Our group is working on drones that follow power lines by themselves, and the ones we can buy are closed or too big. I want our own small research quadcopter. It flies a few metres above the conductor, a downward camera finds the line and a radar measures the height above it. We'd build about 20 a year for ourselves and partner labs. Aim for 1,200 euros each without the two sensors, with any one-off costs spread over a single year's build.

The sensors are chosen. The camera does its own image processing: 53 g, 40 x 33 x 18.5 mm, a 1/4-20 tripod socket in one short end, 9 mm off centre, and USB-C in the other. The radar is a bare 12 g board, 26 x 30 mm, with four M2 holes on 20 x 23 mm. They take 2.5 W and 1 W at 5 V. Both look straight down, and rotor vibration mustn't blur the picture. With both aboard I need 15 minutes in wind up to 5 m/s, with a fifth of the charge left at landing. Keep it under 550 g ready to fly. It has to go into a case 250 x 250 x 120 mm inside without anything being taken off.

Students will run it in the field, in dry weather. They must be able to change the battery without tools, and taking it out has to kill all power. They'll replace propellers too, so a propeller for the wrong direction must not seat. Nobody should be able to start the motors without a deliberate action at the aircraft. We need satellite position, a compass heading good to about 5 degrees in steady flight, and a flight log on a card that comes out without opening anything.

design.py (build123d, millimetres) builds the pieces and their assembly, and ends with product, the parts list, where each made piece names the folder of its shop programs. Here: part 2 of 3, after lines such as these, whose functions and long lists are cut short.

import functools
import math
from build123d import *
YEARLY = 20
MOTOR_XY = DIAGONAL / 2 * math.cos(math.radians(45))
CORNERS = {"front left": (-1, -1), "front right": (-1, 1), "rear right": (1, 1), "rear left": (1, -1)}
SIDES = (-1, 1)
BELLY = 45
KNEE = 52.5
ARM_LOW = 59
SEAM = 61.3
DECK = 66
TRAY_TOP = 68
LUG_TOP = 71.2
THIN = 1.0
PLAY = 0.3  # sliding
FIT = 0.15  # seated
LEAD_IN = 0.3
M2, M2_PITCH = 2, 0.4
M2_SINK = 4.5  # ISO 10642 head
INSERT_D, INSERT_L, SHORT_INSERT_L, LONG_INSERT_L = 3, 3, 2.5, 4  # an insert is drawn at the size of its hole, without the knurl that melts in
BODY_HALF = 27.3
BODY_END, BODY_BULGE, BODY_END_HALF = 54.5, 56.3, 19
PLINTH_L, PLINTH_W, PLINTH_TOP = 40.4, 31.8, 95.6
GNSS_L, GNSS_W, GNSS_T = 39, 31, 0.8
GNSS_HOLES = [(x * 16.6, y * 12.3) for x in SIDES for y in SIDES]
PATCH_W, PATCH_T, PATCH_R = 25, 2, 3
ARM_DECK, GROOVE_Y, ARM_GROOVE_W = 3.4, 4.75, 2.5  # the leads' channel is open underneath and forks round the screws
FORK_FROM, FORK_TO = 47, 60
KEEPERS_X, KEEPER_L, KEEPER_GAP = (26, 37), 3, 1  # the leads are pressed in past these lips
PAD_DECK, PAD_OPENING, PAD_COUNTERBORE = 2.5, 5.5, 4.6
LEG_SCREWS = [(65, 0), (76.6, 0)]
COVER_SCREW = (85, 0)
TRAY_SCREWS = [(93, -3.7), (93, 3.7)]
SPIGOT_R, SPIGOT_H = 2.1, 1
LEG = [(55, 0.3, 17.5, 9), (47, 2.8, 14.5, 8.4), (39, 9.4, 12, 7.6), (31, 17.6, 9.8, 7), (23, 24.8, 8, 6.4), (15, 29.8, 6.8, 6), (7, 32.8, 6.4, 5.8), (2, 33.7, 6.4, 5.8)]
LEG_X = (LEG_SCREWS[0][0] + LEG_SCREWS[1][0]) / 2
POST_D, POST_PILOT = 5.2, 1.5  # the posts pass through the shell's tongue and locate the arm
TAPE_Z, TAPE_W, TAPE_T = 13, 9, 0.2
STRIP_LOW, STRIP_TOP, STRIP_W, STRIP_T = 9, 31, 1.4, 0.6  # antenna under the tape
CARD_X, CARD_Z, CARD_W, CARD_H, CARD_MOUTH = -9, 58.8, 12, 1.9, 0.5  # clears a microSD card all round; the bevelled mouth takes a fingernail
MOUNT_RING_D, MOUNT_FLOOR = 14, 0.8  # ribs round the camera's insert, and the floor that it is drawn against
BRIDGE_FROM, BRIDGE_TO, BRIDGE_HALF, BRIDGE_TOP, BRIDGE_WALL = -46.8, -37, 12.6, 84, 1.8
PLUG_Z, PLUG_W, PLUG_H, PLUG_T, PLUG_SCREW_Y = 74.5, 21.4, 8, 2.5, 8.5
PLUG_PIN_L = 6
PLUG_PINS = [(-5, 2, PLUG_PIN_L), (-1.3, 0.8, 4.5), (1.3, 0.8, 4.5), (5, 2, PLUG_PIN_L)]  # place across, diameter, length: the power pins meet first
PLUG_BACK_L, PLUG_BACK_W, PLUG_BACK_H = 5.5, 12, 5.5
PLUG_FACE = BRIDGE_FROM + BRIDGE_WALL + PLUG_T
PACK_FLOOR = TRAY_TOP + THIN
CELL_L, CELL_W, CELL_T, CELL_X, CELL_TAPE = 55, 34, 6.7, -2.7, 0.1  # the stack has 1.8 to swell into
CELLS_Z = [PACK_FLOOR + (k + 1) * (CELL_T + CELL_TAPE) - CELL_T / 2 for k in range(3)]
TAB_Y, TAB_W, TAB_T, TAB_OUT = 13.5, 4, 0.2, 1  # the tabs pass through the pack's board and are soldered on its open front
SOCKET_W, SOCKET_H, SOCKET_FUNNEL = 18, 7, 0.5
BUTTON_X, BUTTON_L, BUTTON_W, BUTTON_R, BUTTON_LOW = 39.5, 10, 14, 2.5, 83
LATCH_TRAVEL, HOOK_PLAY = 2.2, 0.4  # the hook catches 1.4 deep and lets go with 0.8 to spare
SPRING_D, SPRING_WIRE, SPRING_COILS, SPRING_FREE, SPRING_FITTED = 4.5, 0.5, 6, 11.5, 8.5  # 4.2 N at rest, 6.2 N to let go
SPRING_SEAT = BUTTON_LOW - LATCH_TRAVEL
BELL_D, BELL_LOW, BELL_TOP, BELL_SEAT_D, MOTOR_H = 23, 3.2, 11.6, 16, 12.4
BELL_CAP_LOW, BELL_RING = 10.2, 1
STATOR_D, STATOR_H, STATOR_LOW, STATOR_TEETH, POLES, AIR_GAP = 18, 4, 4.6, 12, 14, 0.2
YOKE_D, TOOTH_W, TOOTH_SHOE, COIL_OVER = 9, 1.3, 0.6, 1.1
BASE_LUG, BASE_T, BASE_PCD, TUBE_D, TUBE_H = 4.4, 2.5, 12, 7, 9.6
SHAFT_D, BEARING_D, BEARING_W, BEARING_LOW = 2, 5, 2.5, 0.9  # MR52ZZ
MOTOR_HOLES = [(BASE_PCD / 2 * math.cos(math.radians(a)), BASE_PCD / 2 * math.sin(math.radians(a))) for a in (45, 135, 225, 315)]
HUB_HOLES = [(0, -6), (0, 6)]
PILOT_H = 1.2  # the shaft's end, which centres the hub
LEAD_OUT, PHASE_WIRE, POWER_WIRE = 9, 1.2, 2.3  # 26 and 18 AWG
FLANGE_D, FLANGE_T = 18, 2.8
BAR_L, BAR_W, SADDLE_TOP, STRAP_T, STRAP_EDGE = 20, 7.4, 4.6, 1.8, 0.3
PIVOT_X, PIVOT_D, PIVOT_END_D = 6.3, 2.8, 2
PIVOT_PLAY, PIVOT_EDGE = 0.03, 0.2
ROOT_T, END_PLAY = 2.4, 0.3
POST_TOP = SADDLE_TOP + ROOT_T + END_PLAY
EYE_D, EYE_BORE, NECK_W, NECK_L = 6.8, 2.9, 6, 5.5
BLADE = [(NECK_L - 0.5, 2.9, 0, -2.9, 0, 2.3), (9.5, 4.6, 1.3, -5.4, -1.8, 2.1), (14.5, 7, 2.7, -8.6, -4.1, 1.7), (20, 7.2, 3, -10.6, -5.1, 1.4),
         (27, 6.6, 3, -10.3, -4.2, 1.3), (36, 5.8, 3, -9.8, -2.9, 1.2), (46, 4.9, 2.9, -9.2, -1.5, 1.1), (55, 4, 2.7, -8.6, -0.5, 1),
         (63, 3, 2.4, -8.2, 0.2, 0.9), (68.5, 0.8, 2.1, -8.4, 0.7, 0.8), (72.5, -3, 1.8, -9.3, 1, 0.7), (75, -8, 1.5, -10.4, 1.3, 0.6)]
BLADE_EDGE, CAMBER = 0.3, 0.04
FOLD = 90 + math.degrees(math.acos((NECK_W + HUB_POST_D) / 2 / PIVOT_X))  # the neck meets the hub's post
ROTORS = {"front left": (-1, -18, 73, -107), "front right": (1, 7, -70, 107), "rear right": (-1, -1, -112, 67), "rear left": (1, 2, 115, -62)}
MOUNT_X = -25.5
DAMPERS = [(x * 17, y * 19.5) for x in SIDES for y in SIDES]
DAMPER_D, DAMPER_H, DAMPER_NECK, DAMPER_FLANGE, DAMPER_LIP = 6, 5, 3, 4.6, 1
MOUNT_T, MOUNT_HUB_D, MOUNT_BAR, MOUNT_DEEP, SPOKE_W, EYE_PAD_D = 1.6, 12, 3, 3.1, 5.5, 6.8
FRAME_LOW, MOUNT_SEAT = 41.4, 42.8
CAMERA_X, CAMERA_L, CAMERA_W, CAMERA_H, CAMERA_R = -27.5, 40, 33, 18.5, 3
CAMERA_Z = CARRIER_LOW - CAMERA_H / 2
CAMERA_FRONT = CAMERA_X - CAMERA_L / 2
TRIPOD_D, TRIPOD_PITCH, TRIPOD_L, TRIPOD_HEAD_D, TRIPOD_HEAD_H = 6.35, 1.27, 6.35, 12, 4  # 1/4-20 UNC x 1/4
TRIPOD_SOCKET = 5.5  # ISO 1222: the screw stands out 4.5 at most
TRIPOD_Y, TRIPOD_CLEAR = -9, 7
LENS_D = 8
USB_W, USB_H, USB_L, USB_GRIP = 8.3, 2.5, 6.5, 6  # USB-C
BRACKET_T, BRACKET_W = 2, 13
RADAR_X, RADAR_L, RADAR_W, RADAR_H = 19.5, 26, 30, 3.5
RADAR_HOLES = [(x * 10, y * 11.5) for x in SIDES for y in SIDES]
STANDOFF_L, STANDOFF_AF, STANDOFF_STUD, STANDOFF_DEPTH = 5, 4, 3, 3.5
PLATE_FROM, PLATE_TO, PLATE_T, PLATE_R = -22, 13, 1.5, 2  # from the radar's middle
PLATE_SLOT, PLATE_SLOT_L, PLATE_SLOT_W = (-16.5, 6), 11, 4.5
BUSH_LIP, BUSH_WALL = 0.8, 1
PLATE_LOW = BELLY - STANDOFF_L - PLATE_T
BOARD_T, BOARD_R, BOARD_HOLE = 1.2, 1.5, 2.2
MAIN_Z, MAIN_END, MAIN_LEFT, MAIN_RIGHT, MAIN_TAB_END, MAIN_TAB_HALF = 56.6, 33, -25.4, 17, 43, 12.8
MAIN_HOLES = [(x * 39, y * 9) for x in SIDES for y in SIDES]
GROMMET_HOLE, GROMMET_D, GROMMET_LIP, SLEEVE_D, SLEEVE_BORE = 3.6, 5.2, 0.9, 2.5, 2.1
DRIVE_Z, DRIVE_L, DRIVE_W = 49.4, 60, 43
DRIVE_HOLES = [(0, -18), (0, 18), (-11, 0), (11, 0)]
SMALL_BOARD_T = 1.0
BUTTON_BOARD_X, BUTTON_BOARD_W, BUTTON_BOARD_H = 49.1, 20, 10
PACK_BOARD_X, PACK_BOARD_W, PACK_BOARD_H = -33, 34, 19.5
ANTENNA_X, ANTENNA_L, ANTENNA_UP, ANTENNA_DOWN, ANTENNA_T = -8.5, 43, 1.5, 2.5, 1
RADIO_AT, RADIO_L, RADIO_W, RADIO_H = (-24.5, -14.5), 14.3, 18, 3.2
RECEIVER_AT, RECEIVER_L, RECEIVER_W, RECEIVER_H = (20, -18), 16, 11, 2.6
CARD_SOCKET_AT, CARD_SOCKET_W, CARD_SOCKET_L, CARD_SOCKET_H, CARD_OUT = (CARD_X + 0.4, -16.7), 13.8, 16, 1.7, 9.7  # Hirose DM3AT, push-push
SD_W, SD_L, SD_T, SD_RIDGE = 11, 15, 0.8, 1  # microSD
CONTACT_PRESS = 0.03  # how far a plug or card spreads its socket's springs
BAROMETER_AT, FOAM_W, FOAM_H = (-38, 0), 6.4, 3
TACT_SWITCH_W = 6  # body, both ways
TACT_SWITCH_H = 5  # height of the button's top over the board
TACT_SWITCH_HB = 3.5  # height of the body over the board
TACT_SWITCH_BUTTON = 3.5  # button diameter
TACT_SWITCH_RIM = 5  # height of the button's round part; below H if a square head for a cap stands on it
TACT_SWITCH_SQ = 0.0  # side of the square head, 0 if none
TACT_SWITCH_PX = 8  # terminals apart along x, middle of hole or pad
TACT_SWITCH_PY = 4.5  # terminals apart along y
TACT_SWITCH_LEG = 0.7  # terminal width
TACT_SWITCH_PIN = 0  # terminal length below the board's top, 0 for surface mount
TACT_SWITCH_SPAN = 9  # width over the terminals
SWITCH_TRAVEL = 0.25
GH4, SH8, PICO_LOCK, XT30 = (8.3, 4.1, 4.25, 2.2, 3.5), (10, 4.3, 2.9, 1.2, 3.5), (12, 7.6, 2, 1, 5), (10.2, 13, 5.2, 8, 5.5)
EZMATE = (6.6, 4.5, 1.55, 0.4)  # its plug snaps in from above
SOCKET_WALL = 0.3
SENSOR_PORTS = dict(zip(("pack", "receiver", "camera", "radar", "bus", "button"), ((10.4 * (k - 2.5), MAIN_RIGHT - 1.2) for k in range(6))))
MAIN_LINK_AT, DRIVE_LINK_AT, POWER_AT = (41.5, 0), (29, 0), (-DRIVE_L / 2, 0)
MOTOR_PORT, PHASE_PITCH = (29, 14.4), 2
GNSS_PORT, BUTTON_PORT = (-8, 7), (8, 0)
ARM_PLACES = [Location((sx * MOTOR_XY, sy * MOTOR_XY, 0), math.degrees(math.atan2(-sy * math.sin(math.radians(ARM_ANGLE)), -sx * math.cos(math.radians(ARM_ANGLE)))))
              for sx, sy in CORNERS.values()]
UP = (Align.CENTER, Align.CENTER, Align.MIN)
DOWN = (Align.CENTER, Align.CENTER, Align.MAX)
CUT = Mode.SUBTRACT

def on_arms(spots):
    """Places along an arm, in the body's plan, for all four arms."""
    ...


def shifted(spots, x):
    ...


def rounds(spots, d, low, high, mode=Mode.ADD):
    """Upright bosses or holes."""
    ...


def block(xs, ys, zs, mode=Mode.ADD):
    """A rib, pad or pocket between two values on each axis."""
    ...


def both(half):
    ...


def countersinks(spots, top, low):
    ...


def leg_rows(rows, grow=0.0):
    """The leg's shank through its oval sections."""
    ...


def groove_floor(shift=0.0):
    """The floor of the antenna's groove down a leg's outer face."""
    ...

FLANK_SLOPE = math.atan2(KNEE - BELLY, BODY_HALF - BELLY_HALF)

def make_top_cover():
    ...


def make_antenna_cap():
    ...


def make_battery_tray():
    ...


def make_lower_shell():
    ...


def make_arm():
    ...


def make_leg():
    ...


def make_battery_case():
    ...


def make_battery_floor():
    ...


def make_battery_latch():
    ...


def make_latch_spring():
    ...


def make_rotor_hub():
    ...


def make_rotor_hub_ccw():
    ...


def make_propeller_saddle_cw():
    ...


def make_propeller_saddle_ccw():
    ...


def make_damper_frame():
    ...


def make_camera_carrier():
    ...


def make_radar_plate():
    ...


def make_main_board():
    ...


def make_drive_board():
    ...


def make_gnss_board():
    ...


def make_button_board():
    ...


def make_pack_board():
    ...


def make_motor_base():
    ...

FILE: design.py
def make_motor_stator():
    with BuildPart() as stator:
        with BuildSketch(Plane.XY.offset(STATOR_LOW)):
            Circle(STATOR_D / 2)
            Circle(STATOR_D / 2 - TOOTH_SHOE, mode=CUT)
            with PolarLocations(STATOR_D / 2, STATOR_TEETH, 180 / STATOR_TEETH):
                Rectangle(3, 1, mode=CUT)
            with PolarLocations(STATOR_D / 4, STATOR_TEETH):
                Rectangle(STATOR_D / 2 - TOOTH_SHOE, TOOTH_W)
            Circle(YOKE_D / 2)
            Circle(TUBE_D / 2, mode=CUT)
        extrude(amount=STATOR_H)
    return stator.part


def make_motor_windings():
    inner, outer = YOKE_D / 2 + 0.3, STATOR_D / 2 - TOOTH_SHOE - 0.3
    with BuildPart() as coil:
        for radius in (inner, outer):
            with BuildSketch(Plane.YZ.offset(radius)):
                width = 2 * radius * math.tan(math.pi / STATOR_TEETH) - 0.2
                RectangleRounded(width, STATOR_H + 2 * COIL_OVER, 0.4 * width)
        loft()
        Box(STATOR_D, TOOTH_W, STATOR_H, mode=CUT)
    with BuildPart() as windings:
        with Locations((0, 0, STATOR_LOW + STATOR_H / 2)):
            with PolarLocations(0, STATOR_TEETH):
                add(coil.part)
        with BuildSketch(Plane.XY.offset(STATOR_LOW - 0.7)):  # wire from coil to coil
            Circle(inner + 0.6)
            Circle(inner - 0.2, mode=CUT)
        extrude(amount=0.5)
    return windings.part


def make_motor_bearing():
    with BuildPart() as bearing:
        rounds([(0, 0)], BEARING_D, 0, BEARING_W)
        rounds([(0, 0)], SHAFT_D, 0, BEARING_W, CUT)
        for z in (0, BEARING_W - 0.2):  # shields
            with BuildSketch(Plane.XY.offset(z)):
                Circle(BEARING_D / 2 - 0.4)
                Circle(SHAFT_D / 2 + 0.4, mode=CUT)
            extrude(amount=0.2, mode=CUT)
    return bearing.part


def make_motor_bell():
    with BuildPart() as bell:
        rounds([(0, 0)], BELL_D, BELL_LOW, BELL_TOP)
        fillet(bell.edges().group_by(Axis.Z)[-1], 1.1)
        rounds([(0, 0)], BELL_SEAT_D, BELL_TOP, MOTOR_H)
        rounds([(0, 0)], BELL_D - 2 * BELL_RING, BELL_LOW, BELL_CAP_LOW, CUT)
        rounds([(0, 0)], SHAFT_D + 0.8, TUBE_H + 0.05, BELL_CAP_LOW)
        with BuildSketch(Plane.XY.offset(BELL_CAP_LOW)):  # cooling windows between six spokes
            Circle(BELL_D / 2 - 1.5)
            Circle(BELL_SEAT_D / 2 + 0.3, mode=CUT)
            with PolarLocations(BELL_D / 2 - 2, 6, 30):
                Rectangle(5, 2.4, mode=CUT)
        extrude(amount=BELL_TOP - BELL_CAP_LOW, mode=CUT)
        rounds([(0, 0)], SHAFT_D, 0, MOTOR_H, CUT)
        rounds(HUB_HOLES, M2, BELL_CAP_LOW, MOTOR_H, CUT)
    return bell.part


def make_motor_magnets():
    outer, inner = BELL_D / 2 - BELL_RING, STATOR_D / 2 + AIR_GAP
    with BuildPart() as magnets:
        with BuildSketch(Plane.XY.offset(STATOR_LOW - 0.5)):
            Circle(outer)
            Circle(inner, mode=CUT)
            with PolarLocations(inner, POLES):
                Rectangle(2 * (outer - inner) - 0.6, 0.8, mode=CUT)
        extrude(amount=STATOR_H + 1)
    return magnets.part


def make_motor_shaft():  # with its retaining clip
    with BuildPart() as shaft:
        rounds([(0, 0)], SHAFT_D - 0.04, -0.3, TUBE_H + 0.05)
        rounds([(0, 0)], SHAFT_D, TUBE_H + 0.05, MOTOR_H)
        rounds([(0, 0)], SHAFT_D - PIVOT_PLAY, MOTOR_H, MOTOR_H + PILOT_H)
        chamfer(shaft.edges().group_by(Axis.Z)[-1], PIVOT_EDGE)
        rounds([(0, 0)], 4, BEARING_LOW - 0.45, BEARING_LOW - 0.05)
    return shaft.part


def make_hub_strap():
    with BuildPart() as strap:
        with BuildSketch():
            SlotOverall(BAR_L, BAR_W)
        extrude(amount=STRAP_T)
        chamfer(strap.edges().group_by(Axis.Z)[-1], STRAP_EDGE)
        rounds([(side * PIVOT_X, 0) for side in SIDES], PIVOT_END_D, 0, STRAP_T, CUT)
        countersinks([(0, 0)], STRAP_T, 0)
    return strap.part


def make_blade_pivot():  # riveted flush in saddle and strap
    shoulder = ROOT_T + END_PLAY
    with BuildPart() as pivot:
        rounds([(0, 0)], PIVOT_END_D, FLANGE_T - SADDLE_TOP, shoulder + STRAP_T)
        chamfer(pivot.edges().filter_by(GeomType.CIRCLE), PIVOT_EDGE)
        rounds([(0, 0)], PIVOT_D, 0, shoulder)
    return pivot.part


@functools.cache
def make_blade_ccw():
    with BuildPart() as blade:
        for span, lead_y, lead_z, trail_y, trail_z, thick in BLADE:
            lead, trail = Vector(lead_y, lead_z), Vector(trail_y, trail_z)
            normal = Vector(trail_z - lead_z, lead_y - trail_y).normalized()
            at_root = span == BLADE[0][0]
            edge = normal * (thick - 0.3 if at_root else max(BLADE_EDGE, thick - 1.2)) / 2
            crest = (lead + trail) / 2 + normal * (0 if at_root else CAMBER * (lead - trail).length)
            with BuildSketch(Plane.YZ.offset(span)):
                with BuildLine():
                    ThreePointArc(lead + edge, crest + normal * thick / 2, trail + edge)
                    Line(trail + edge, trail - edge)
                    ThreePointArc(trail - edge, crest - normal * thick / 2, lead - edge)
                    Line(lead - edge, lead + edge)
                make_face()
        loft()
        with BuildSketch():
            Circle(EYE_D / 2)
            Rectangle(NECK_L, NECK_W, align=(Align.MIN, Align.CENTER))
            Circle(EYE_BORE / 2, mode=CUT)
        extrude(amount=ROOT_T / 2, both=True)
    return blade.part


def make_blade_cw():
    with BuildPart() as blade:
        add(make_blade_ccw())
        mirror(about=Plane.XZ, mode=Mode.REPLACE)
    return blade.part


def make_camera():
    with BuildPart() as camera:
        Box(CAMERA_L, CAMERA_W, CAMERA_H)
        fillet(camera.edges(), CAMERA_R)
        with BuildSketch(Plane.XY.offset(-CAMERA_H / 2 + 4.5)):  # seam of the front glass
            Rectangle(CAMERA_L + 1, CAMERA_W + 1)
            RectangleRounded(CAMERA_L - 0.8, CAMERA_W - 0.8, CAMERA_R - 0.4, mode=CUT)
        extrude(amount=0.5, mode=CUT)
        with BuildSketch(Plane.XY.offset(CAMERA_H / 2)):  # cooling fins on its back
            with GridLocations(0, 3, 1, 8):
                SlotOverall(CAMERA_L - 10, 1.2)
        extrude(amount=-1.5, mode=CUT)
        with BuildSketch(Plane.XY.offset(-CAMERA_H / 2)):
            Circle(LENS_D / 2 + 2)
            Circle(LENS_D / 2, mode=CUT)
        extrude(amount=-0.8)
        rounds([(0, 0)], LENS_D, -CAMERA_H / 2, -CAMERA_H / 2 + 0.6, CUT)
        with BuildSketch(Plane.YZ.offset(-CAMERA_L / 2)):
            with Locations((TRIPOD_Y, 0)):
                Circle(TRIPOD_D / 2)
        extrude(amount=TRIPOD_SOCKET, mode=CUT)
        with BuildSketch(Plane.YZ.offset(CAMERA_L / 2)):
            SlotOverall(USB_W, USB_H)
        extrude(amount=-USB_L, mode=CUT)
    return camera.part


def make_camera_plug():
    with BuildPart() as plug:
        block((0, USB_GRIP), (-6, 8), both(3))
        fillet(plug.edges(), 1.5)
        with BuildSketch(Plane.YZ):
            SlotOverall(USB_W + CONTACT_PRESS, USB_H + CONTACT_PRESS)
        extrude(amount=-USB_L)
    return plug.part


def make_radar():  # its board and parts as one slab
    with BuildPart() as radar:
        with BuildSketch(Plane.XY.offset(-RADAR_H)):
            RectangleRounded(RADAR_L, RADAR_W, BOARD_R)
        extrude(amount=RADAR_H)
        with BuildSketch(Plane.XY.offset(-RADAR_H)):  # patch antennas and transceiver
            with Locations((-2.5, 0)):
                with GridLocations(2.8, 2.8, 4, 6):
                    Rectangle(1.7, 1.7)
        extrude(amount=-0.15)
        block((3.5, 11.5), both(4), (-RADAR_H - 1, -RADAR_H))
        rounds(RADAR_HOLES, BOARD_HOLE, -RADAR_H, 0, CUT)
    return radar.part


def make_cell():
    with BuildPart() as cell:
        Box(CELL_L, CELL_W, CELL_T)
        fillet(cell.edges().filter_by(Axis.X), 3)
        for side in SIDES:  # tabs
            block((PACK_BOARD_X - TAB_OUT - CELL_X, -CELL_L / 2), (side * TAB_Y - TAB_W / 2, side * TAB_Y + TAB_W / 2), both(TAB_T / 2))
    return cell.part


def make_cell_tape():
    with BuildPart() as tape:
        Box(CELL_L - 5, CELL_W - 9, CELL_TAPE, align=DOWN)
    return tape.part


def make_battery_plug():
    with BuildPart() as plug:
        with BuildSketch(Plane.YZ):
            RectangleRounded(PLUG_W, PLUG_H, 2.5)
            with GridLocations(2 * PLUG_SCREW_Y, 0, 2, 1):
                Circle(M2 / 2, mode=CUT)
        extrude(amount=-PLUG_T)
        block((-PLUG_T - PLUG_BACK_L, -PLUG_T), both(PLUG_BACK_W / 2), both(PLUG_BACK_H / 2))
        for y, d, length in PLUG_PINS:
            with BuildSketch(Plane.YZ):
                with Locations((y, 0)):
                    Circle(d / 2)
            extrude(amount=length)
            chamfer(plug.edges(Select.LAST).group_by(Axis.X)[-1], 0.25)
    return plug.part


def make_battery_socket():
    with BuildPart() as socket:
        block((THIN + 0.1, PACK_BOARD_X - PLUG_FACE), both(SOCKET_W / 2), both(SOCKET_H / 2))
        for y, d, _ in PLUG_PINS:
            with Locations(Plane.YZ.offset(THIN + 0.1).location * Pos(y, 0) * Rot(180, 0, 0)):
                CounterSinkHole(d / 2 + 0.02, d / 2 + SOCKET_FUNNEL, PLUG_PIN_L - 0.5, 90)
    return socket.part


def make_socket(width, depth, height, out, inside):
    """The mouth is at the origin and faces +x."""
    with BuildPart() as socket:
        block((-depth, 0), both(width / 2), (0, height))
        block((-inside, 0), both(width / 2 - 2 * SOCKET_WALL), (SOCKET_WALL, height - SOCKET_WALL), CUT)
        block((-inside, 0), (width / 8, width / 4), (SOCKET_WALL, 2 * SOCKET_WALL))  # key
    return socket.part


def make_plug(width, depth, height, out, inside):
    """As it sits in that socket."""
    with BuildPart() as plug:
        block((-inside, out), both(width / 2 - 2 * SOCKET_WALL + CONTACT_PRESS / 2), (SOCKET_WALL - CONTACT_PRESS / 2, height - SOCKET_WALL + CONTACT_PRESS / 2))
        chamfer(plug.faces().sort_by(Axis.X)[0].edges(), LEAD_IN)
        block((-inside, 0), (width / 8 - FIT, width / 4 + FIT), (0, 2 * SOCKET_WALL + FIT), CUT)  # keyway
    return plug.part


def make_connector(width, depth, height, out):
    """The mouth is at the origin and faces +x."""
    # A socket and its keyed plug as one piece
    with BuildPart() as connector:
        block((-depth, 0), both(width / 2), (0, height))
        block((0, out), both(width / 2 - 0.6), (0.2, height - 0.2))
        block((-depth / 2, out), both(width / 8), (height - 0.4, height), CUT)
    return connector.part


def make_module(length, width, height):
    """A radio module: its board and its screening can."""
    with BuildPart() as module:
        Box(length, width, 0.8, align=UP)
        Box(length - 1.6, width - 2.4, height, align=UP)
        chamfer(module.edges().group_by(Axis.Z)[-1], 0.3)
    return module.part


def make_card_socket():
    with BuildPart() as socket:
        Box(CARD_SOCKET_W, CARD_SOCKET_L, CARD_SOCKET_H, align=UP)
        with Locations((CARD_X - CARD_SOCKET_AT[0], SD_L / 2 - CARD_OUT, CARD_Z - (SD_RIDGE - SD_T) / 2 - MAIN_Z - BOARD_T)):
            Box(SD_W - CONTACT_PRESS, SD_L, SD_T - CONTACT_PRESS, mode=CUT)
    return socket.part


def make_memory_card():
    with BuildPart() as card:
        with BuildSketch():
            RectangleRounded(SD_W, SD_L, 0.8)
        extrude(amount=SD_T)
        block(both(SD_W / 2 - 0.8), (-SD_L / 2, 1.2 - SD_L / 2), (0, SD_RIDGE))  # grip
    return card.part


def make_leg_antenna():
    with BuildPart() as strip:
        with BuildSketch(Plane.XZ):
            with BuildLine():
                back, face = groove_floor(), groove_floor(STRIP_T)
                Line(back @ 0, face @ 0)
                Line(back @ 1, face @ 1)
            make_face()
        extrude(amount=STRIP_W / 2, both=True)
        split(bisect_by=Plane.XY.offset(STRIP_LOW), keep=Keep.TOP)
        split(bisect_by=Plane.XY.offset(STRIP_TOP), keep=Keep.BOTTOM)
    return strip.part


def make_cable_bush():
    with BuildPart() as bush:
        for low, high, grow, mode in ((-BUSH_LIP, 0, BUSH_LIP, Mode.ADD), (0, PLATE_T, 0, Mode.ADD), (PLATE_T, PLATE_T + BUSH_LIP, BUSH_LIP, Mode.ADD), (-BUSH_LIP, PLATE_T + BUSH_LIP, -BUSH_WALL, CUT)):
            with BuildSketch(Plane.XY.offset(low)):
                SlotOverall(PLATE_SLOT_L + 2 * grow, PLATE_SLOT_W + 2 * grow, rotation=90)
            extrude(amount=high - low, mode=mode)
    return bush.part


def make_patch_antenna():
    with BuildPart() as patch:
        with BuildSketch():
            RectangleRounded(PATCH_W, PATCH_W, PATCH_R)
        extrude(amount=PATCH_T - 0.1)
        Box(PATCH_W - 4, PATCH_W - 4, PATCH_T, align=UP)
    return patch.part


def make_flank_antenna():
    down = Vector(math.cos(FLANK_SLOPE), -math.sin(FLANK_SLOPE))
    out = Vector(-math.sin(FLANK_SLOPE), -math.cos(FLANK_SLOPE)) * ANTENNA_T
    with BuildPart() as antenna:
        with BuildSketch(Plane.YZ):
            with BuildLine():
                Polyline((0, ANTENNA_UP), (0, 0), down * ANTENNA_DOWN, down * ANTENNA_DOWN + out, (-ANTENNA_T, -ANTENNA_T * math.tan(math.pi / 4 - FLANK_SLOPE / 2)), (-ANTENNA_T, ANTENNA_UP), close=True)
            make_face()
        extrude(amount=ANTENNA_L / 2, both=True)
    return antenna.part


def make_leg_tape():
    with BuildPart() as tape:
        add(leg_rows(LEG, TAPE_T))
        split(bisect_by=Plane.XY.offset(TAPE_Z), keep=Keep.TOP)
        split(bisect_by=Plane.XY.offset(TAPE_Z + TAPE_W), keep=Keep.BOTTOM)
        add(leg_rows(LEG), mode=CUT)
    return tape.part


def make_barometer_foam():
    with BuildPart() as foam:
        Box(FOAM_W, FOAM_W, FOAM_H, align=UP)
        Box(FOAM_W - 2.8, FOAM_W - 2.8, FOAM_H / 2, align=UP, mode=CUT)
    return foam.part


def make_damper():
    reach = DAMPER_H / 2 + MOUNT_T
    with BuildPart() as damper:
        with BuildSketch(Plane.XZ):
            with BuildLine():
                neck, seat = DAMPER_NECK / 2, DAMPER_FLANGE / 2
                Polyline((seat, DAMPER_H / 2), (neck, DAMPER_H / 2), (neck, reach), (seat, reach), (neck, reach + DAMPER_LIP), (0.7, reach + DAMPER_LIP), (0.7, 0))
                mirror(about=Plane.XZ)
                ThreePointArc((seat, DAMPER_H / 2), (DAMPER_D / 2, 0), (seat, -DAMPER_H / 2))
            make_face()
        revolve(axis=Axis.Z)
    return damper.part


def make_board_grommet():
    with BuildPart() as grommet:
        rounds([(0, 0)], GROMMET_D, -GROMMET_LIP, 0)
        rounds([(0, 0)], GROMMET_HOLE, 0, BOARD_T)
        rounds([(0, 0)], GROMMET_D, BOARD_T, BOARD_T + GROMMET_LIP)
        rounds([(0, 0)], SLEEVE_D, -GROMMET_LIP, BOARD_T + GROMMET_LIP, CUT)
    return grommet.part


def make_grommet_sleeve():  # the screw tightens on this
    with BuildPart() as sleeve:
        rounds([(0, 0)], SLEEVE_D, -GROMMET_LIP, BOARD_T + GROMMET_LIP)
        rounds([(0, 0)], SLEEVE_BORE, -GROMMET_LIP, BOARD_T + GROMMET_LIP, CUT)
    return sleeve.part


def make_tact_switch_body():
    side, pin = TACT_SWITCH_W / 2, TACT_SWITCH_PX / 2
    leg = [(side - 0.3, 1), (side - 0.3, 1.3), (side + 0.7, 1.3), (side + 0.7, 0.3), (TACT_SWITCH_SPAN / 2, 0.3), (TACT_SWITCH_SPAN / 2, 0), (side + 0.4, 0), (side + 0.4, 1)]
    if TACT_SWITCH_PIN:  # kinked, so that it holds in the board until it is soldered
        leg = [(side - 0.3, 1), (side - 0.3, 1.3), (pin + 0.15, 1.3), (pin + 0.15, 0), (TACT_SWITCH_SPAN / 2, -1), (pin + 0.15, -2), (pin + 0.1, -TACT_SWITCH_PIN),
               (pin - 0.1, -TACT_SWITCH_PIN), (pin - 0.15, -2), (TACT_SWITCH_SPAN / 2 - 0.3, -1), (pin - 0.15, 0), (pin - 0.15, 1)]
    with BuildPart() as body:
        with Locations((0, 0, (TACT_SWITCH_HB - 0.4) / 2)):
            Box(TACT_SWITCH_W, TACT_SWITCH_W, TACT_SWITCH_HB - 0.4)
        with Locations((0, 0, TACT_SWITCH_HB - 0.2)):
            Box(TACT_SWITCH_W - 0.3, TACT_SWITCH_W - 0.3, 0.4)  # the steel cover
        with Locations(*[(s * 0.38 * TACT_SWITCH_W, t * 0.38 * TACT_SWITCH_W, TACT_SWITCH_HB + 0.1) for s in (-1, 1) for t in (-1, 1)]):
            Cylinder(0.07 * TACT_SWITCH_W, 0.2)  # the pegs that rivet it on
        with Locations((0, 0, TACT_SWITCH_HB)):
            Cylinder(TACT_SWITCH_BUTTON / 2 + 0.1, 2.6, mode=Mode.SUBTRACT)
        for y in (-TACT_SWITCH_PY / 2, TACT_SWITCH_PY / 2):
            with BuildSketch(Plane.XZ.offset(y)):
                with BuildLine():
                    Polyline(*leg, close=True)
                make_face()
                mirror(about=Plane.YZ)
            extrude(amount=TACT_SWITCH_LEG / 2, both=True)
    return body.part


def make_tact_switch_button():
    with BuildPart() as button:
        with Locations((0, 0, TACT_SWITCH_HB - 0.8)):
            Cylinder(TACT_SWITCH_BUTTON / 2, TACT_SWITCH_RIM - TACT_SWITCH_HB + 0.8, align=(Align.CENTER, Align.CENTER, Align.MIN))
        chamfer(button.faces().sort_by(Axis.Z)[-1].edges(), 0.15)
        if TACT_SWITCH_SQ:
            with Locations((0, 0, (TACT_SWITCH_RIM + TACT_SWITCH_H) / 2)):
                Box(TACT_SWITCH_SQ, TACT_SWITCH_SQ, TACT_SWITCH_H - TACT_SWITCH_RIM)  # a cap presses onto it
    return button.part


def make_standoff():
    with BuildPart() as standoff:
        with BuildSketch():
            RegularPolygon(STANDOFF_AF / 2, 6, major_radius=False)
        extrude(amount=STANDOFF_L)
        rounds([(0, 0)], M2, STANDOFF_L - STANDOFF_DEPTH, STANDOFF_L, CUT)
        rounds([(0, 0)], M2, -STANDOFF_STUD, 0)
    return standoff.part


@functools.cache
def make_insert(length=INSERT_L):
    with BuildPart() as insert:
        Cylinder(INSERT_D / 2, length, align=DOWN)
        Cylinder(M2 / 2, length, align=DOWN, mode=CUT)
    return insert.part


@functools.cache
def make_screw(standard, length):
    """An M2 screw: ISO4762 socket cap, ISO7045 pan head, or countersunk with a socket (ISO10642) or a cross recess (ISO7046)."""
    with BuildPart() as screw:
        Cylinder(M2 / 2, length, align=DOWN)
        chamfer(screw.edges().group_by(Axis.Z)[0], 0.2)
        if standard in ("ISO10642", "ISO7046"):
            Cone(M2 / 2, M2_SINK / 2, (M2_SINK - M2) / 2, align=DOWN)
            top = 0
        else:
            d, top, edge = {"ISO4762": (3.8, 2, 0.2), "ISO7045": (4, 1.6, 0.8)}[standard]
            Cylinder(d / 2, top, align=UP)
            fillet(screw.edges().group_by(Axis.Z)[-1], edge)
        with BuildSketch(Plane.XY.offset(top)):
            if standard in ("ISO7045", "ISO7046"):
                Rectangle(2, 0.5)
                Rectangle(0.5, 2)
            else:
                RegularPolygon(0.75 if top else 0.65, 6, major_radius=False)
        extrude(amount=-0.9, mode=CUT)
    return screw.part


def make_tripod_screw():
    with BuildPart() as screw:
        Cylinder(TRIPOD_HEAD_D / 2, TRIPOD_HEAD_H, align=UP)
        fillet(screw.edges().group_by(Axis.Z)[-1], 1.2)
        Cylinder(TRIPOD_D / 2, TRIPOD_L, align=DOWN)
        with BuildSketch(Plane.XY.offset(TRIPOD_HEAD_H)):
            RegularPolygon(2, 6, major_radius=False)
        extrude(amount=-2.4, mode=CUT)
    return screw.part


# Places

MAIN_TOP, DRIVE_TOP = MAIN_Z + BOARD_T, DRIVE_Z + BOARD_T
OVER = Rot(180, 0, 0)
MOTORS = [arm * Pos(0, 0, DECK) for arm in ARM_PLACES]
HUBS = [Location((sx * MOTOR_XY, sy * MOTOR_XY, DECK + MOTOR_H), ROTORS[corner][1]) for corner, (sx, sy) in CORNERS.items()]
BELLS = [hub * Pos(0, 0, -MOTOR_H) for hub in HUBS]
PIVOTS = [[hub * Rot(0, 0, 180 * k) * Pos(PIVOT_X, 0, SADDLE_TOP) for k in (0, 1)] for hub in HUBS]
BUTTON_BOARD = Plane.YZ.offset(BUTTON_BOARD_X).location * Pos(0, SEAM)
PACK_BOARD = Plane.YZ.offset(PACK_BOARD_X).location * Pos(0, PACK_FLOOR + PACK_BOARD_H / 2)
MOTOR_SOCKETS = [Location((sx * MOTOR_PORT[0], sy * MOTOR_PORT[1], DRIVE_TOP), 90 - 90 * sx) for sx, sy in CORNERS.values()]
POWER_SOCKET = Location((*POWER_AT, DRIVE_TOP), 180)
LINK_SOCKETS = [Pos(*DRIVE_LINK_AT, DRIVE_TOP), Pos(*MAIN_LINK_AT, MAIN_TOP)]
SIGNAL_SOCKETS = {name: Location((*spot, MAIN_TOP), 90) for name, spot in SENSOR_PORTS.items()}
RADAR_PORT = Vector(RADAR_X - RADAR_L / 2, PLATE_SLOT[1], PLATE_LOW - RADAR_H)


def hub_places(sense):
    return [hub for hub, (way, *_) in zip(HUBS, ROTORS.values()) if way == sense]


def at(spots, z):
    return [Pos(x, y, z) for x, y in spots]


def blade_places(sense):
    return [pivot * Pos(0, 0, (ROOT_T + END_PLAY) / 2) * Rot(0, 0, fold)
            for pair, (way, _, *folds) in zip(PIVOTS, ROTORS.values()) if way == sense for pivot, fold in zip(pair, folds)]


def cable(d, finish, *corners):
    """A lead through these corners, each rounded to over three diameters."""
    points = [Vector(c) for c in corners]
    ways = [(b - a).normalized() for a, b in zip(points, points[1:])]
    through = [(points[0], ways[0])]
    for corner, before, after in zip(points[1:], ways, ways[1:]):
        back = 3.2 * d * math.tan(math.radians(before.get_angle(after)) / 2)
        through += [(corner - before * back, before), (corner + after * back, after)]
    return {"d": d, "finish": finish, "through": [["frame", tuple(p), tuple(way)] for p, way in [*through, (points[-1], ways[-1])]]}


def along_arm(corner, *spots):
    """Points given along, across and above an arm's top; the four arms mirror each other."""
    sx, sy = CORNERS[corner]
    return [(sx * p.X, sy * p.Y, p.Z) for p in ((MOTORS[2] * Pos(*spot)).position for spot in spots)]


def phase_lead(corner, k):
    (sx, sy), v = CORNERS[corner], (1 - k) * (PHASE_WIRE + 0.1)
    fork, side, depth = ((v, GROOVE_Y, -4.2), (PHASE_WIRE + 0.1, GROOVE_Y, -5.6), (v, 0.55 - GROOVE_Y, -4.2))[k]  # the middle lead slips under its neighbour
    y, z = MOTOR_PORT[1] + (k - 0.5) * PHASE_PITCH, DRIVE_TOP + PICO_LOCK[2] / 2
    way = along_arm(corner, (LEAD_OUT, v, 1.2), (15.6, v, 1.2), (22, v, -4.2), (KEEPERS_X[-1] + KEEPER_L + 1, v, -4.2), (FORK_FROM - 1, fork, depth), (FORK_TO, side, depth), (85.5, side, depth))
    drop = ((46, 16.5, 55), (45, 18.5, 53.6), (39.5, 21.5, 55.5))[k]
    end = [drop, (37 - k, y, z), (MOTOR_PORT[0] + PICO_LOCK[3], y, z)]
    return cable(PHASE_WIRE, "black silicone", *way, *[(sx * a, sy * b, c) for a, b, c in end])


def antenna_lead(corner, *start):
    groove = [(LEG_X - out - length / 2 + 0.4, 0, z - DECK) for z, out, length, _ in LEG[1:] if z >= STRIP_TOP]
    y = -GROOVE_Y - 0.7
    return cable(0.8, "grey plastic", *start, *along_arm(corner, (100, y, -6), (FORK_TO, y, -6), (55.5, -3.6, -6), (55.5, 0, -12.5), *groove))


def into_port(name, z):
    """The last stretch of a signal lead: along the right wall from height z, and into its socket."""
    (x, y), level = SENSOR_PORTS[name], MAIN_TOP + GH4[2] / 2
    return (x, 24.5, z), (x, 24.5, level), (x, y + GH4[3], level)


def copies(name, count, first=1):
    return [f"{name}-{k}" for k in range(first, first + count)]


def of_corner(name, k, each=1):
    return copies(name, each, k * each + 1)


def of_hand(cw, ccw, k, each=1):
    """The copies, at corner k, of a piece that comes in two hands."""
    senses = [way for way, *_ in ROTORS.values()]
    return of_corner(ccw if senses[k] > 0 else cw, senses[:k].count(senses[k]), each)


def blade_copies(k):
    return of_hand("Blade CW", "Blade CCW", k, 2)


def hub_copy(k):
    return of_hand("Rotor hub", "Rotor hub CCW", k)[0]


def saddle_copy(k):
    return of_hand("Propeller saddle CW", "Propeller saddle CCW", k)[0]


def put(names, way=(0, 0, 1), travel=30):
    return {"put": names, "from": way, "travel": travel}


def plug_in(names, way, size):
    """A plug is lowered in front of its socket, whose mouth faces that way, and pushed home."""
    return {"put": names, "path": [tuple(Vector(way) * (size[4] + PLAY)), (0, 0, 30)]}

def thread(start, end, d=M2, pitch=M2_PITCH, male=False):
    return {"male": male, "d": d, "pitch": pitch, "from": start, "to": end}


def made(folder, material, finish, **more):
    return {"folder": folder, "material": material, "finish": finish, **more}


def bought(name, material, finish, grams, **more):
    return {"bought": name, "material": material, "finish": finish, "grams": grams, **more}


if __name__ == "__main__":
    arm, leg, tape, strap, pivot = make_arm(), make_leg(), make_leg_tape(), make_hub_strap(), make_blade_pivot()
    hub_cw, hub_ccw, saddle_cw, saddle_ccw = make_rotor_hub(), make_rotor_hub_ccw(), make_propeller_saddle_cw(), make_propeller_saddle_ccw()
    blade_cw, blade_ccw, strip = make_blade_cw(), make_blade_ccw(), make_leg_antenna()
    base, stator, windings, bearing = make_motor_base(), make_motor_stator(), make_motor_windings(), make_motor_bearing()
    bell, magnets, shaft = make_motor_bell(), make_motor_magnets(), make_motor_shaft()
    cell, damper, grommet, sleeve, standoff = make_cell(), make_damper(), make_board_grommet(), make_grommet_sleeve(), make_standoff()
    gh4, sh8, pico_lock = (make_socket(*size) for size in (GH4, SH8, PICO_LOCK))
    gh4_plug, sh8_plug, pico_lock_plug = (make_plug(*size) for size in (GH4, SH8, PICO_LOCK))
    ezmate, cell_tape = make_connector(*EZMATE), make_cell_tape()
    radar_holes = shifted(RADAR_HOLES, RADAR_X)

    assembly = Compound(children=[
        Location() * make_lower_shell(),  # Lower shell-1
        Location() * make_battery_tray(),  # Battery tray-1
        Location() * make_top_cover(),  # Top cover-1
        Location() * make_antenna_cap(),  # Antenna cap-1
        *[place * arm for place in MOTORS],  # Arm
        *[place * Pos(LEG_X, 0, 0) * leg for place in ARM_PLACES],  # Leg
        *[place * Pos(LEG_X, 0, 0) * strip for place in ARM_PLACES[2:]],  # Leg antenna
        *[place * Pos(LEG_X, 0, 0) * tape for place in ARM_PLACES[2:]],  # Leg tape
        *[place * make_insert() for place in at(on_arms([COVER_SCREW, *TRAY_SCREWS]), DECK - SPIGOT_H)],  # Arm insert
        *[place * make_insert(LONG_INSERT_L) for place in at(on_arms(LEG_SCREWS), ARM_LOW + POST_PILOT)],  # Leg insert
        *[place * make_insert() for place in at(MAIN_HOLES, MAIN_Z - GROMMET_LIP) + at(DRIVE_HOLES, DRIVE_Z)],  # Board insert
        *[place * OVER * make_insert() for place in at(radar_holes, BELLY)],  # Belly insert
        Pos(MOUNT_X, 0, BELLY + MOUNT_FLOOR + INSERT_L) * make_insert(),  # Belly insert-5
        *[place * make_insert(SHORT_INSERT_L) for place in at(GNSS_HOLES, PLINTH_TOP)],  # Roof insert
        *[place * make_screw("ISO4762", 8) for place in at(on_arms(LEG_SCREWS), DECK - 2)],  # Leg screw
        *[place * make_screw("ISO10642", 6) for place in at(on_arms(TRAY_SCREWS), TRAY_TOP)],  # Tray screw
        *[place * make_screw("ISO7046", 10) for place in at(on_arms([COVER_SCREW]), LUG_TOP)],  # Cover screw
        *[place * base for place in MOTORS],  # Motor base
        *[place * stator for place in MOTORS],  # Motor stator
        *[place * windings for place in MOTORS],  # Motor windings
        *[place * Pos(0, 0, z) * bearing for place in MOTORS for z in (BEARING_LOW, TUBE_H - BEARING_W)],  # Motor bearing
        *[place * bell for place in BELLS],  # Motor bell
        *[place * magnets for place in BELLS],  # Motor magnets
        *[place * shaft for place in BELLS],  # Motor shaft
        *[place * OVER * make_screw("ISO7045", 5) for place in at(on_arms(MOTOR_HOLES), DECK - PAD_DECK)],  # Motor screw
        *[place * hub_cw for place in hub_places(-1)],  # Rotor hub
        *[place * hub_ccw for place in hub_places(1)],  # Rotor hub CCW
        *[place * spot * make_screw("ISO10642", 5) for place in HUBS for spot in at(HUB_HOLES, FLANGE_T)],  # Hub screw
        *[place * saddle_cw for place in hub_places(-1)],  # Propeller saddle CW
        *[place * saddle_ccw for place in hub_places(1)],  # Propeller saddle CCW
        *[place * pivot for pair in PIVOTS for place in pair],  # Blade pivot
        *[place * blade_cw for place in blade_places(-1)],  # Blade CW
        *[place * blade_ccw for place in blade_places(1)],  # Blade CCW
        *[place * Pos(0, 0, POST_TOP) * strap for place in HUBS],  # Hub strap
        *[place * Pos(0, 0, POST_TOP + STRAP_T) * make_screw("ISO10642", 4) for place in HUBS],  # Strap screw
        Pos(0, 0, DRIVE_Z) * make_drive_board(),  # Drive board-1
        *[place * make_screw("ISO7045", 4) for place in at(DRIVE_HOLES, DRIVE_TOP)],  # Drive board screw
        *[place * pico_lock for place in MOTOR_SOCKETS],  # Motor connector
        *[place * pico_lock_plug for place in MOTOR_SOCKETS],  # Motor plug
        POWER_SOCKET * make_socket(*XT30),  # Power connector-1
        POWER_SOCKET * make_plug(*XT30),  # Power plug-1
        *[place * sh8 for place in LINK_SOCKETS],  # Link connector
        *[place * sh8_plug for place in LINK_SOCKETS],  # Link plug
        Pos(0, 0, MAIN_Z) * make_main_board(),  # Main board-1
        *[place * grommet for place in at(MAIN_HOLES, MAIN_Z)],  # Board grommet
        *[place * sleeve for place in at(MAIN_HOLES, MAIN_Z)],  # Grommet sleeve
        *[place * make_screw("ISO7045", 6) for place in at(MAIN_HOLES, MAIN_TOP + GROMMET_LIP)],  # Main board screw
        *[place * gh4 for place in SIGNAL_SOCKETS.values()],  # Signal connector
        *[place * gh4_plug for name, place in SIGNAL_SOCKETS.items() if name != "bus"],  # Signal plug
        Pos(*RADIO_AT, MAIN_TOP) * make_module(RADIO_L, RADIO_W, RADIO_H),  # Data radio-1
        Pos(*RECEIVER_AT, MAIN_TOP) * make_module(RECEIVER_L, RECEIVER_W, RECEIVER_H),  # Control receiver-1
        Pos(*CARD_SOCKET_AT, MAIN_TOP) * make_card_socket(),  # Card socket-1
        Pos(CARD_X, CARD_SOCKET_AT[1] + SD_L / 2 - CARD_OUT, CARD_Z - SD_RIDGE / 2) * make_memory_card(),  # Memory card-1
        Pos(*BAROMETER_AT, MAIN_TOP) * make_barometer_foam(),  # Barometer foam-1
        Pos(ANTENNA_X, -BODY_HALF, KNEE) * make_flank_antenna(),  # Flank antenna-1
        BUTTON_BOARD * make_button_board(),  # Button board-1
        BUTTON_BOARD * Pos(0, 0, SMALL_BOARD_T) * make_tact_switch_body(),  # Arming switch-1
        BUTTON_BOARD * Pos(0, 0, SMALL_BOARD_T) * make_tact_switch_button(),  # Arming button-1
        BUTTON_BOARD * Pos(*BUTTON_PORT) * OVER * ezmate,  # Flat connector-1
        Pos(0, 0, PLINTH_TOP) * make_gnss_board(),  # GNSS board-1
        Location((*GNSS_PORT, PLINTH_TOP), 90) * OVER * ezmate,  # Flat connector-2
        Pos(0, 0, PLINTH_TOP + GNSS_T) * make_patch_antenna(),  # Patch antenna-1
        *[place * make_screw("ISO7045", 3) for place in at(GNSS_HOLES, PLINTH_TOP + GNSS_T)],  # GNSS screw
        Pos(PLUG_FACE, 0, PLUG_Z) * make_battery_plug(),  # Battery plug-1
        *[Pos(BRIDGE_FROM, side * PLUG_SCREW_Y, PLUG_Z) * Rot(0, -90, 0) * make_screw("ISO7045", 4) for side in SIDES],  # Plug screw
        Location() * make_battery_floor(),  # Battery floor-1
        Location() * make_battery_case(),  # Battery case-1
        Location() * make_battery_latch(),  # Battery latch-1
        Pos(BUTTON_X, 0, SPRING_SEAT) * make_latch_spring(),  # Latch spring-1
        *[Pos(CELL_X, 0, z) * Rot(180 * k, 0, 0) * cell for k, z in enumerate(CELLS_Z)],  # Cell
        *[Pos(CELL_X, 0, z - CELL_T / 2) * cell_tape for z in CELLS_Z],  # Cell tape
        PACK_BOARD * make_pack_board(),  # Pack board-1
        Pos(PLUG_FACE, 0, PLUG_Z) * make_battery_socket(),  # Battery socket-1
        Pos(MOUNT_X, 0, 0) * make_damper_frame(),  # Damper frame-1
        Pos(MOUNT_X, 0, MOUNT_SEAT) * OVER * make_screw("ISO7045", 6),  # Mount screw-1
        *[place * damper for place in at(shifted(DAMPERS, MOUNT_X), FRAME_LOW - DAMPER_H / 2)],  # Damper
        Pos(MOUNT_X, 0, 0) * make_camera_carrier(),  # Camera carrier-1
        Pos(CAMERA_X, 0, CAMERA_Z) * make_camera(),  # Camera-1
        Pos(CAMERA_FRONT - BRACKET_T, TRIPOD_Y, CAMERA_Z) * Rot(0, -90, 0) * make_tripod_screw(),  # Tripod screw-1
        Pos(CAMERA_FRONT + CAMERA_L, 0, CAMERA_Z) * make_camera_plug(),  # Camera plug-1
        *[place * OVER * standoff for place in at(radar_holes, BELLY)],  # Standoff
        Pos(RADAR_X, 0, PLATE_LOW) * make_radar_plate(),  # Radar plate-1
        Pos(RADAR_X + PLATE_SLOT[0], PLATE_SLOT[1], PLATE_LOW) * make_cable_bush(),  # Cable grommet-1
        Pos(RADAR_X, 0, PLATE_LOW) * make_radar(),  # Radar-1
        Location(RADAR_PORT, 180) * OVER * ezmate,  # Flat connector-3
        *[place * OVER * make_screw("ISO7045", 8) for place in at(radar_holes, PLATE_LOW - RADAR_H)],  # Radar screw
    ])

    WHITE, BLACK = "white plastic", "black plastic"
    MOTOR = "brushless outrunner motor 1804, 1500 KV, 11.55 V, 6 A"  # wound to order; 6 A is its most
    PROPELLER = "blade set for a folding propeller 6.4 x 3.8 inch, moulded glass-filled nylon: two matched blades, strap and rivet pins, in both hands"
    SWITCH = "tactile switch 6 x 6 x 5, surface mount, 1.6 N"
    BELOW, AFT, AHEAD = (0, 0, -1), (1, 0, 0), (-1, 0, 0)
    FIXED_MOTOR, TURNING_MOTOR = {"Motor base": 1, "Motor stator": 1, "Motor windings": 1, "Motor bearing": 2}, {"Motor bell": 1, "Motor magnets": 1, "Motor shaft": 1}
    ON_HUB = {"Hub screw": 2, "Blade pivot": 2, "Hub strap": 1, "Strap screw": 1}
    DRIVE_PARTS = [*copies("Motor connector", 4), "Power connector-1", "Link connector-1"]
    MAIN_PARTS = [*copies("Signal connector", 6), "Link connector-2", "Data radio-1", "Control receiver-1", "Card socket-1"]
    ROTOR_LIST = list(enumerate(CORNERS))
    BLADES = [(f"{corner} blade {j + 1}", f"{corner} blade {2 - j}", corner, k, j, ROTORS[corner][2:]) for k, corner in ROTOR_LIST for j in (0, 1)]

    def set_of(kinds, k):
        return [copy for name, each in kinds.items() for copy in of_corner(name, k, each)]

    def spin(turns):
        return {f"{corner} rotor": 360 * turns * ROTORS[corner][0] for corner in CORNERS}

    product = {
        "name": "Power-line inspection quadcopter",
        "yearly": YEARLY,
        "pieces": {
            "Lower shell": made("lower_shell", "PA12", WHITE),
            "Battery tray": made("battery_tray", "PA12", WHITE),
            "Top cover": made("top_cover", "PA12", WHITE),
            "Antenna cap": made("antenna_cap", "PA12", WHITE),
            "Arm": made("arm", "PA12", WHITE),
            "Leg": made("leg", "PA12", WHITE),
            "Battery case": made("battery_case", "PA12", WHITE),
            "Battery floor": made("battery_floor", "PA12", WHITE),
            "Battery latch": made("battery_latch", "PA12", WHITE),
            "Latch spring": made("latch_spring", "stainless steel 304", "stainless steel"),
            **{name: made(folder, "aluminium 6061-T6", "black anodised", threads=[thread((0, 0, POST_TOP), (0, 0, PILOT_H + PLAY))])
               for name, folder in (("Rotor hub", "rotor_hub"), ("Rotor hub CCW", "rotor_hub_ccw"))},
            "Damper frame": made("damper_frame", "PA12", BLACK),
            "Camera carrier": made("camera_carrier", "PA12", BLACK),
            "Radar plate": made("radar_plate", "aluminium 6061-T6", "black anodised"),
            "Main board": made("main_board", "FR4", "green plastic"),
            "Drive board": made("drive_board", "FR4", "green plastic"),
            "GNSS board": made("gnss_board", "FR4", "green plastic"),
            "Button board": made("button_board", "FR4", "green plastic"),
            "Pack board": made("pack_board", "FR4", "green plastic"),
            **{name: bought(PROPELLER, "PA6-GF30", BLACK, 1.4) for name in ("Blade CW", "Blade CCW")},
            **{name: made(folder, "aluminium 6061-T6", "black anodised")
               for name, folder in (("Propeller saddle CW", "propeller_saddle_cw"), ("Propeller saddle CCW", "propeller_saddle_ccw"))},
            "Hub strap": bought(PROPELLER, "PA6-GF30", BLACK, 0.27),
            "Blade pivot": bought(PROPELLER, "stainless steel", "stainless steel", 0.22),
            "Motor base": bought(MOTOR, "aluminium 7075", "black anodised", 2.2, threads=[thread((x, y, 0), (x, y, BASE_T)) for x, y in MOTOR_HOLES]),
            "Motor stator": bought(MOTOR, "electrical steel", "steel", 4),
            "Motor windings": bought(MOTOR, "copper", "copper", 4.6),
            "Motor bearing": bought(MOTOR, "bearing steel", "steel", 0.2),
            "Motor bell": bought(MOTOR, "aluminium and steel", "black paint", 5.6, threads=[thread((x, y, MOTOR_H), (x, y, BELL_CAP_LOW)) for x, y in HUB_HOLES]),
            "Motor magnets": bought(MOTOR, "neodymium", "nickel", 2.6),
            "Motor shaft": bought(MOTOR, "hardened steel", "steel", 0.35),
            "Cell": bought("high-voltage lithium polymer pouch cell 673455, 3.85 V, 1700 mAh, 15 C, tabs", "foil pouch, lithium polymer", "silver foil", 31),
            "Cell tape": bought("double-sided adhesive tape, 0.1 thick", "PET", "clear", 0.15),
            "Battery plug": bought("battery plug, 2 power and 2 data pins, 25 A, flange with M2 brass bushes", "PA6 and gilt brass", BLACK, 2.2,
                                   threads=[thread((-PLUG_T, side * PLUG_SCREW_Y, 0), (0, side * PLUG_SCREW_Y, 0)) for side in SIDES]),
            "Battery socket": bought("battery socket, 2 power and 2 data contacts with 0.5 funnels, 25 A, for boards", "PA6 and gilt brass", BLACK, 2),
            "Camera": bought("colour camera module with vision processor, USB 2.0 device on USB-C, 5 V 2.5 W", "aluminium", "black paint", 53.1,
                             threads=[thread((-CAMERA_L / 2, TRIPOD_Y, 0), (-CAMERA_L / 2 + TRIPOD_SOCKET, TRIPOD_Y, 0), TRIPOD_D, TRIPOD_PITCH)]),
            "Camera plug": bought("USB-C plug, right angle, USB 2.0, with the host's 56k resistor on CC", "PVC and steel", BLACK, 2.5),
            "Tripod screw": bought("tripod screw 1/4-20 x 1/4", "steel", "blackened steel", 4.6, threads=[thread((0, 0, 0), (0, 0, -TRIPOD_L), TRIPOD_D, TRIPOD_PITCH, True)]),
            "Radar": bought("millimetre-wave radar module, bare, serial, 5 V 1 W", "FR4", BLACK, 12),
            "Patch antenna": bought("ceramic GNSS patch antenna 25 x 25 x 2", "ceramic", "beige plastic", 6),
            "Flank antenna": bought("self-adhesive flat antenna, 2.4 GHz", "polyimide on foam tape", "#b5a572 plastic", 0.6),
            "Data radio": bought("radio module ESP32-C3-WROOM-02U, 3.3 V", "FR4 and tinplate", "steel", 1.6),
            "Control receiver": bought("2.4 GHz serial receiver module with two antenna sockets, 5 V", "FR4 and tinplate", "steel", 1.6),
            "Card socket": bought("microSD socket Hirose DM3AT, push-push", "steel and LCP", "steel", 0.6),
            "Memory card": bought("microSD card, 32 GB", "epoxy", BLACK, 0.25),
            "Leg antenna": bought("self-adhesive strip antenna, 2.4 GHz", "polyimide and copper", "grey plastic", 0.1),
            "Cable grommet": bought("oval silicone grommet for a slot 11 x 4.5 in 1.5 sheet", "silicone", "black rubber", 0.15),
            "Signal connector": bought("JST GH socket, 4 way, 1 A", "PA9T", "ivory plastic", 0.22),
            "Signal plug": bought("JST GH plug, 4 way, 1 A", "PBT", "ivory plastic", 0.13),
            "Link connector": bought("JST SH socket, 8 way, 1 A", "PA9T", "ivory plastic", 0.2),
            "Link plug": bought("JST SH plug, 8 way, 1 A", "PBT", "ivory plastic", 0.1),
            "Flat connector": bought("Molex Pico-EZmate socket and plug, 4 way", "LCP", BLACK, 0.1),
            "Motor connector": bought("Molex Pico-Lock 2.0 socket, 4 way, 6.5 A", "LCP", BLACK, 0.3),
            "Motor plug": bought("Molex Pico-Lock 2.0 plug, 4 way, 6.5 A", "PA66", BLACK, 0.2),
            "Power connector": bought("XT30 board socket, 15 A, 30 A peak", "PA6 and gilt brass", "yellow plastic", 1.6),
            "Power plug": bought("XT30 plug, 15 A, 30 A peak", "PA6 and gilt brass", "yellow plastic", 1),
            "Arming switch": bought(SWITCH, "PA6 and steel", "steel", 0.25),
            "Arming button": bought(SWITCH, "PA6", BLACK, 0.03),
            "Damper": bought("silicone damping ball, 6 across, 3 mm necks", "silicone", "light grey rubber", 0.2),
            "Board grommet": bought("silicone board grommet M2, 3.6 mm hole", "silicone", "blue rubber", 0.05),
            "Grommet sleeve": bought("brass spacer 2.5 x 2.1 x 3", "brass", "brass", 0.04),
            "Barometer foam": bought("open-cell foam cover for a barometer", "foam", "black foam", 0.02),
            "Leg tape": bought("PVC tape, 9 wide", "PVC", "yellow plastic", 0.06),
            "Standoff": bought("male-female hexagon standoff M2 x 5 + 3, 4 across flats, brass", "brass", "brass", 0.58,
                               threads=[thread((0, 0, 0), (0, 0, -STANDOFF_STUD), male=True), thread((0, 0, STANDOFF_L), (0, 0, STANDOFF_L - STANDOFF_DEPTH))]),
            **{name: {"bought": "INSERT M2x3"} for name in ("Arm insert", "Board insert", "Belly insert")},
            "Leg insert": {"bought": "INSERT M2x4"},
            "Roof insert": {"bought": "INSERT M2x2.5"},
            "Leg screw": {"bought": "ISO4762 M2x8", "finish": "stainless steel"},
            "Tray screw": {"bought": "ISO10642 M2x6", "finish": "stainless steel"},
            "Cover screw": bought("countersunk screw with cross recess ISO 7046, M2 x 10", "stainless steel", "stainless steel", 0.27, threads=[thread((0, 0, (M2 - M2_SINK) / 2), (0, 0, -10), male=True)]),
            "Motor screw": {"bought": "ISO7045 M2x5"},
            "Hub screw": {"bought": "ISO10642 M2x5", "finish": "blackened steel"},
            "Strap screw": {"bought": "ISO10642 M2x4", "finish": "stainless steel"},
            "Drive board screw": {"bought": "ISO7045 M2x4"},
            "Main board screw": {"bought": "ISO7045 M2x6"},
            "GNSS screw": {"bought": "ISO7045 M2x3", "finish": "stainless steel"},  # not magnetic, beside the compass
            "Plug screw": {"bought": "ISO7045 M2x4"},
            "Mount screw": {"bought": "ISO7045 M2x6"},
            "Radar screw": {"bought": "ISO7045 M2x8", "finish": "blackened steel"},
        },
        "bodies": {
            "frame": ["Lower shell-1"],
            **{f"{corner} rotor": [*set_of(TURNING_MOTOR | ON_HUB, k), hub_copy(k), saddle_copy(k)] for k, corner in ROTOR_LIST},
            **{name: [blade_copies(k)[j]] for name, _, _, k, j, _ in BLADES},
            "battery": ["Battery case-1", "Battery floor-1", *copies("Cell", 3), *copies("Cell tape", 3), "Pack board-1", "Battery socket-1", "Latch spring-1"],
            "latch": ["Battery latch-1"],
            "arming button": ["Arming button-1"],
        },
        "joins": [
            # The inserts are knurled and melted in, not pressed cold
            *[[insert, f"Arm-{k + 1}", "press"] for k in range(4) for insert in of_corner("Arm insert", k, 3)],
            *[[insert, f"Leg-{k + 1}", "press"] for k in range(4) for insert in of_corner("Leg insert", k, 2)],
            *[[insert, "Lower shell-1", "press"] for insert in copies("Board insert", 8) + copies("Belly insert", 5)],
            *[[insert, "Top cover-1", "press"] for insert in copies("Roof insert", 4)],
            # Removable thread-locking compound; the airframe's screws take it too
            *[[screw, f"{holder}-{k + 1}", "glue"] for k in range(4) for name, each, holder in (("Motor screw", 4, "Motor base"), ("Hub screw", 2, "Motor bell")) for screw in of_corner(name, k, each)],
            *[[f"Strap screw-{k + 1}", hub_copy(k), "glue"] for k in range(4)],
            *[[part, "Drive board-1", "solder"] for part in DRIVE_PARTS],
            *[[part, "Main board-1", "solder"] for part in MAIN_PARTS],
            *[[part, "Button board-1", "solder"] for part in ("Arming switch-1", "Flat connector-1")],
            *[[part, "GNSS board-1", "solder"] for part in ("Patch antenna-1", "Flat connector-2")],
            *[[part, "Pack board-1", "solder"] for part in (*copies("Cell", 3), "Battery socket-1")],
            ["Flat connector-3", "Radar-1", "solder"],
            *[[f"Cell tape-{k + 1}", part, "glue"] for k, under in enumerate(("Battery floor-1", *copies("Cell", 2))) for part in (under, f"Cell-{k + 1}")],
            ["Battery case-1", "Battery floor-1", "glue"],
            ["Antenna cap-1", "Top cover-1", "snap"],
            ["Barometer foam-1", "Main board-1", "glue"],
            ["Flank antenna-1", "Lower shell-1", "glue"],
            ["Leg tape-1", "Leg-3", "glue"], ["Leg tape-2", "Leg-4", "glue"],
            ["Leg antenna-1", "Leg-3", "glue"], ["Leg antenna-2", "Leg-4", "glue"],
            # Held by the sockets' springs and latches
            ["Camera plug-1", "Camera-1", "press"], ["Memory card-1", "Card socket-1", "press"],
            *[[f"{kind} plug-{k}", f"{kind} connector-{k}", "press"] for kind, count in (("Motor", 4), ("Power", 1), ("Link", 2)) for k in range(1, count + 1)],
            *[[plug, f"Signal connector-{k}", "press"] for plug, k in zip(copies("Signal plug", 5), (1, 2, 3, 4, 6))],
            # Silicone lips pulled through holes
            ["Cable grommet-1", "Radar plate-1", "snap"],
            *[[damper, holder, "snap"] for damper in copies("Damper", 4) for holder in ("Damper frame-1", "Camera carrier-1")],
        ],
        "joints": [
            *[{"name": f"{corner} rotor", "type": "hinge", "on": "frame", "moves": f"{corner} rotor", "at": tuple(MOTORS[k].position), "axis": (0, 0, 1)} for k, corner in ROTOR_LIST],
            *[{"name": name, "type": "hinge", "on": f"{corner} rotor", "moves": name, "at": tuple(PIVOTS[k][j].position), "axis": (0, 0, 1),
               "range": [-FOLD - folds[j], FOLD - folds[j]], "after": {other: -folds[1 - j]}} for name, other, corner, k, j, folds in BLADES],
            {"name": "battery", "type": "slide", "on": "frame", "moves": "battery", "at": (0, 0, TRAY_TOP), "axis": AFT, "range": [0, 100],
             "comes_out": True, "after": {"latch": LATCH_TRAVEL}, "holds_by": ["Battery latch-1", "Top cover-1"]},
            {"name": "latch", "type": "slide", "on": "battery", "moves": "latch", "at": (BUTTON_X, 0, BUTTON_LOW), "axis": BELOW, "range": [0, LATCH_TRAVEL]},
            {"name": "arming button", "type": "slide", "on": "frame", "moves": "arming button", "at": (BODY_END, 0, SEAM), "axis": AHEAD, "range": [0, SWITCH_TRAVEL]},
        ],
        "stops": [
            *[{"joint": name, "at": way * FOLD - folds[j], "between": [blade_copies(k)[j], hub_copy(k)]} for name, _, _, k, j, folds in BLADES for way in SIDES],
            {"joint": "battery", "at": 0, "between": ["Battery case-1", "Battery plug-1"]},
            {"joint": "latch", "at": 0, "between": ["Battery latch-1", "Battery case-1"]},
            {"joint": "latch", "at": LATCH_TRAVEL, "between": ["Battery latch-1", "Battery floor-1"]},
        ],
        "springs": [{"copy": "Latch spring-1", "from": ["battery", (BUTTON_X, 0, SPRING_SEAT)], "to": ["latch", (BUTTON_X, 0, SPRING_SEAT + SPRING_FITTED)]}],
        # 1500 KV gives 0.0064 N m an ampere, and 0.3 A go to the iron: 3.8 A rated and 6 A peak, cooled by the propeller's wash
        # A rotor lifts 1.19 N in hover at 6,600 rpm, 0.013 N m and 2.3 A, and 3 N at 10,500 rpm, 0.032 N m and 5.4 A
        # That takes 7 V + 5.4 A x 0.5 ohm = 9.7 V, and the battery gives 10.6 V under this load
        "drives": [{"joint": f"{corner} rotor", "by": [f"Motor stator-{k + 1}", f"Motor bell-{k + 1}"], "rated": 0.022, "peak": 0.036, "speed": 63000, "brake": False} for k, corner in ROTOR_LIST],
        "tools": [{"on": "Camera carrier-1", "at": (CAMERA_X, 0, CAMERA_Z), "payload_kg": 0.053}, {"on": "Radar plate-1", "at": (RADAR_X, 0, PLATE_LOW), "payload_kg": 0.012}],
        "balances": True,
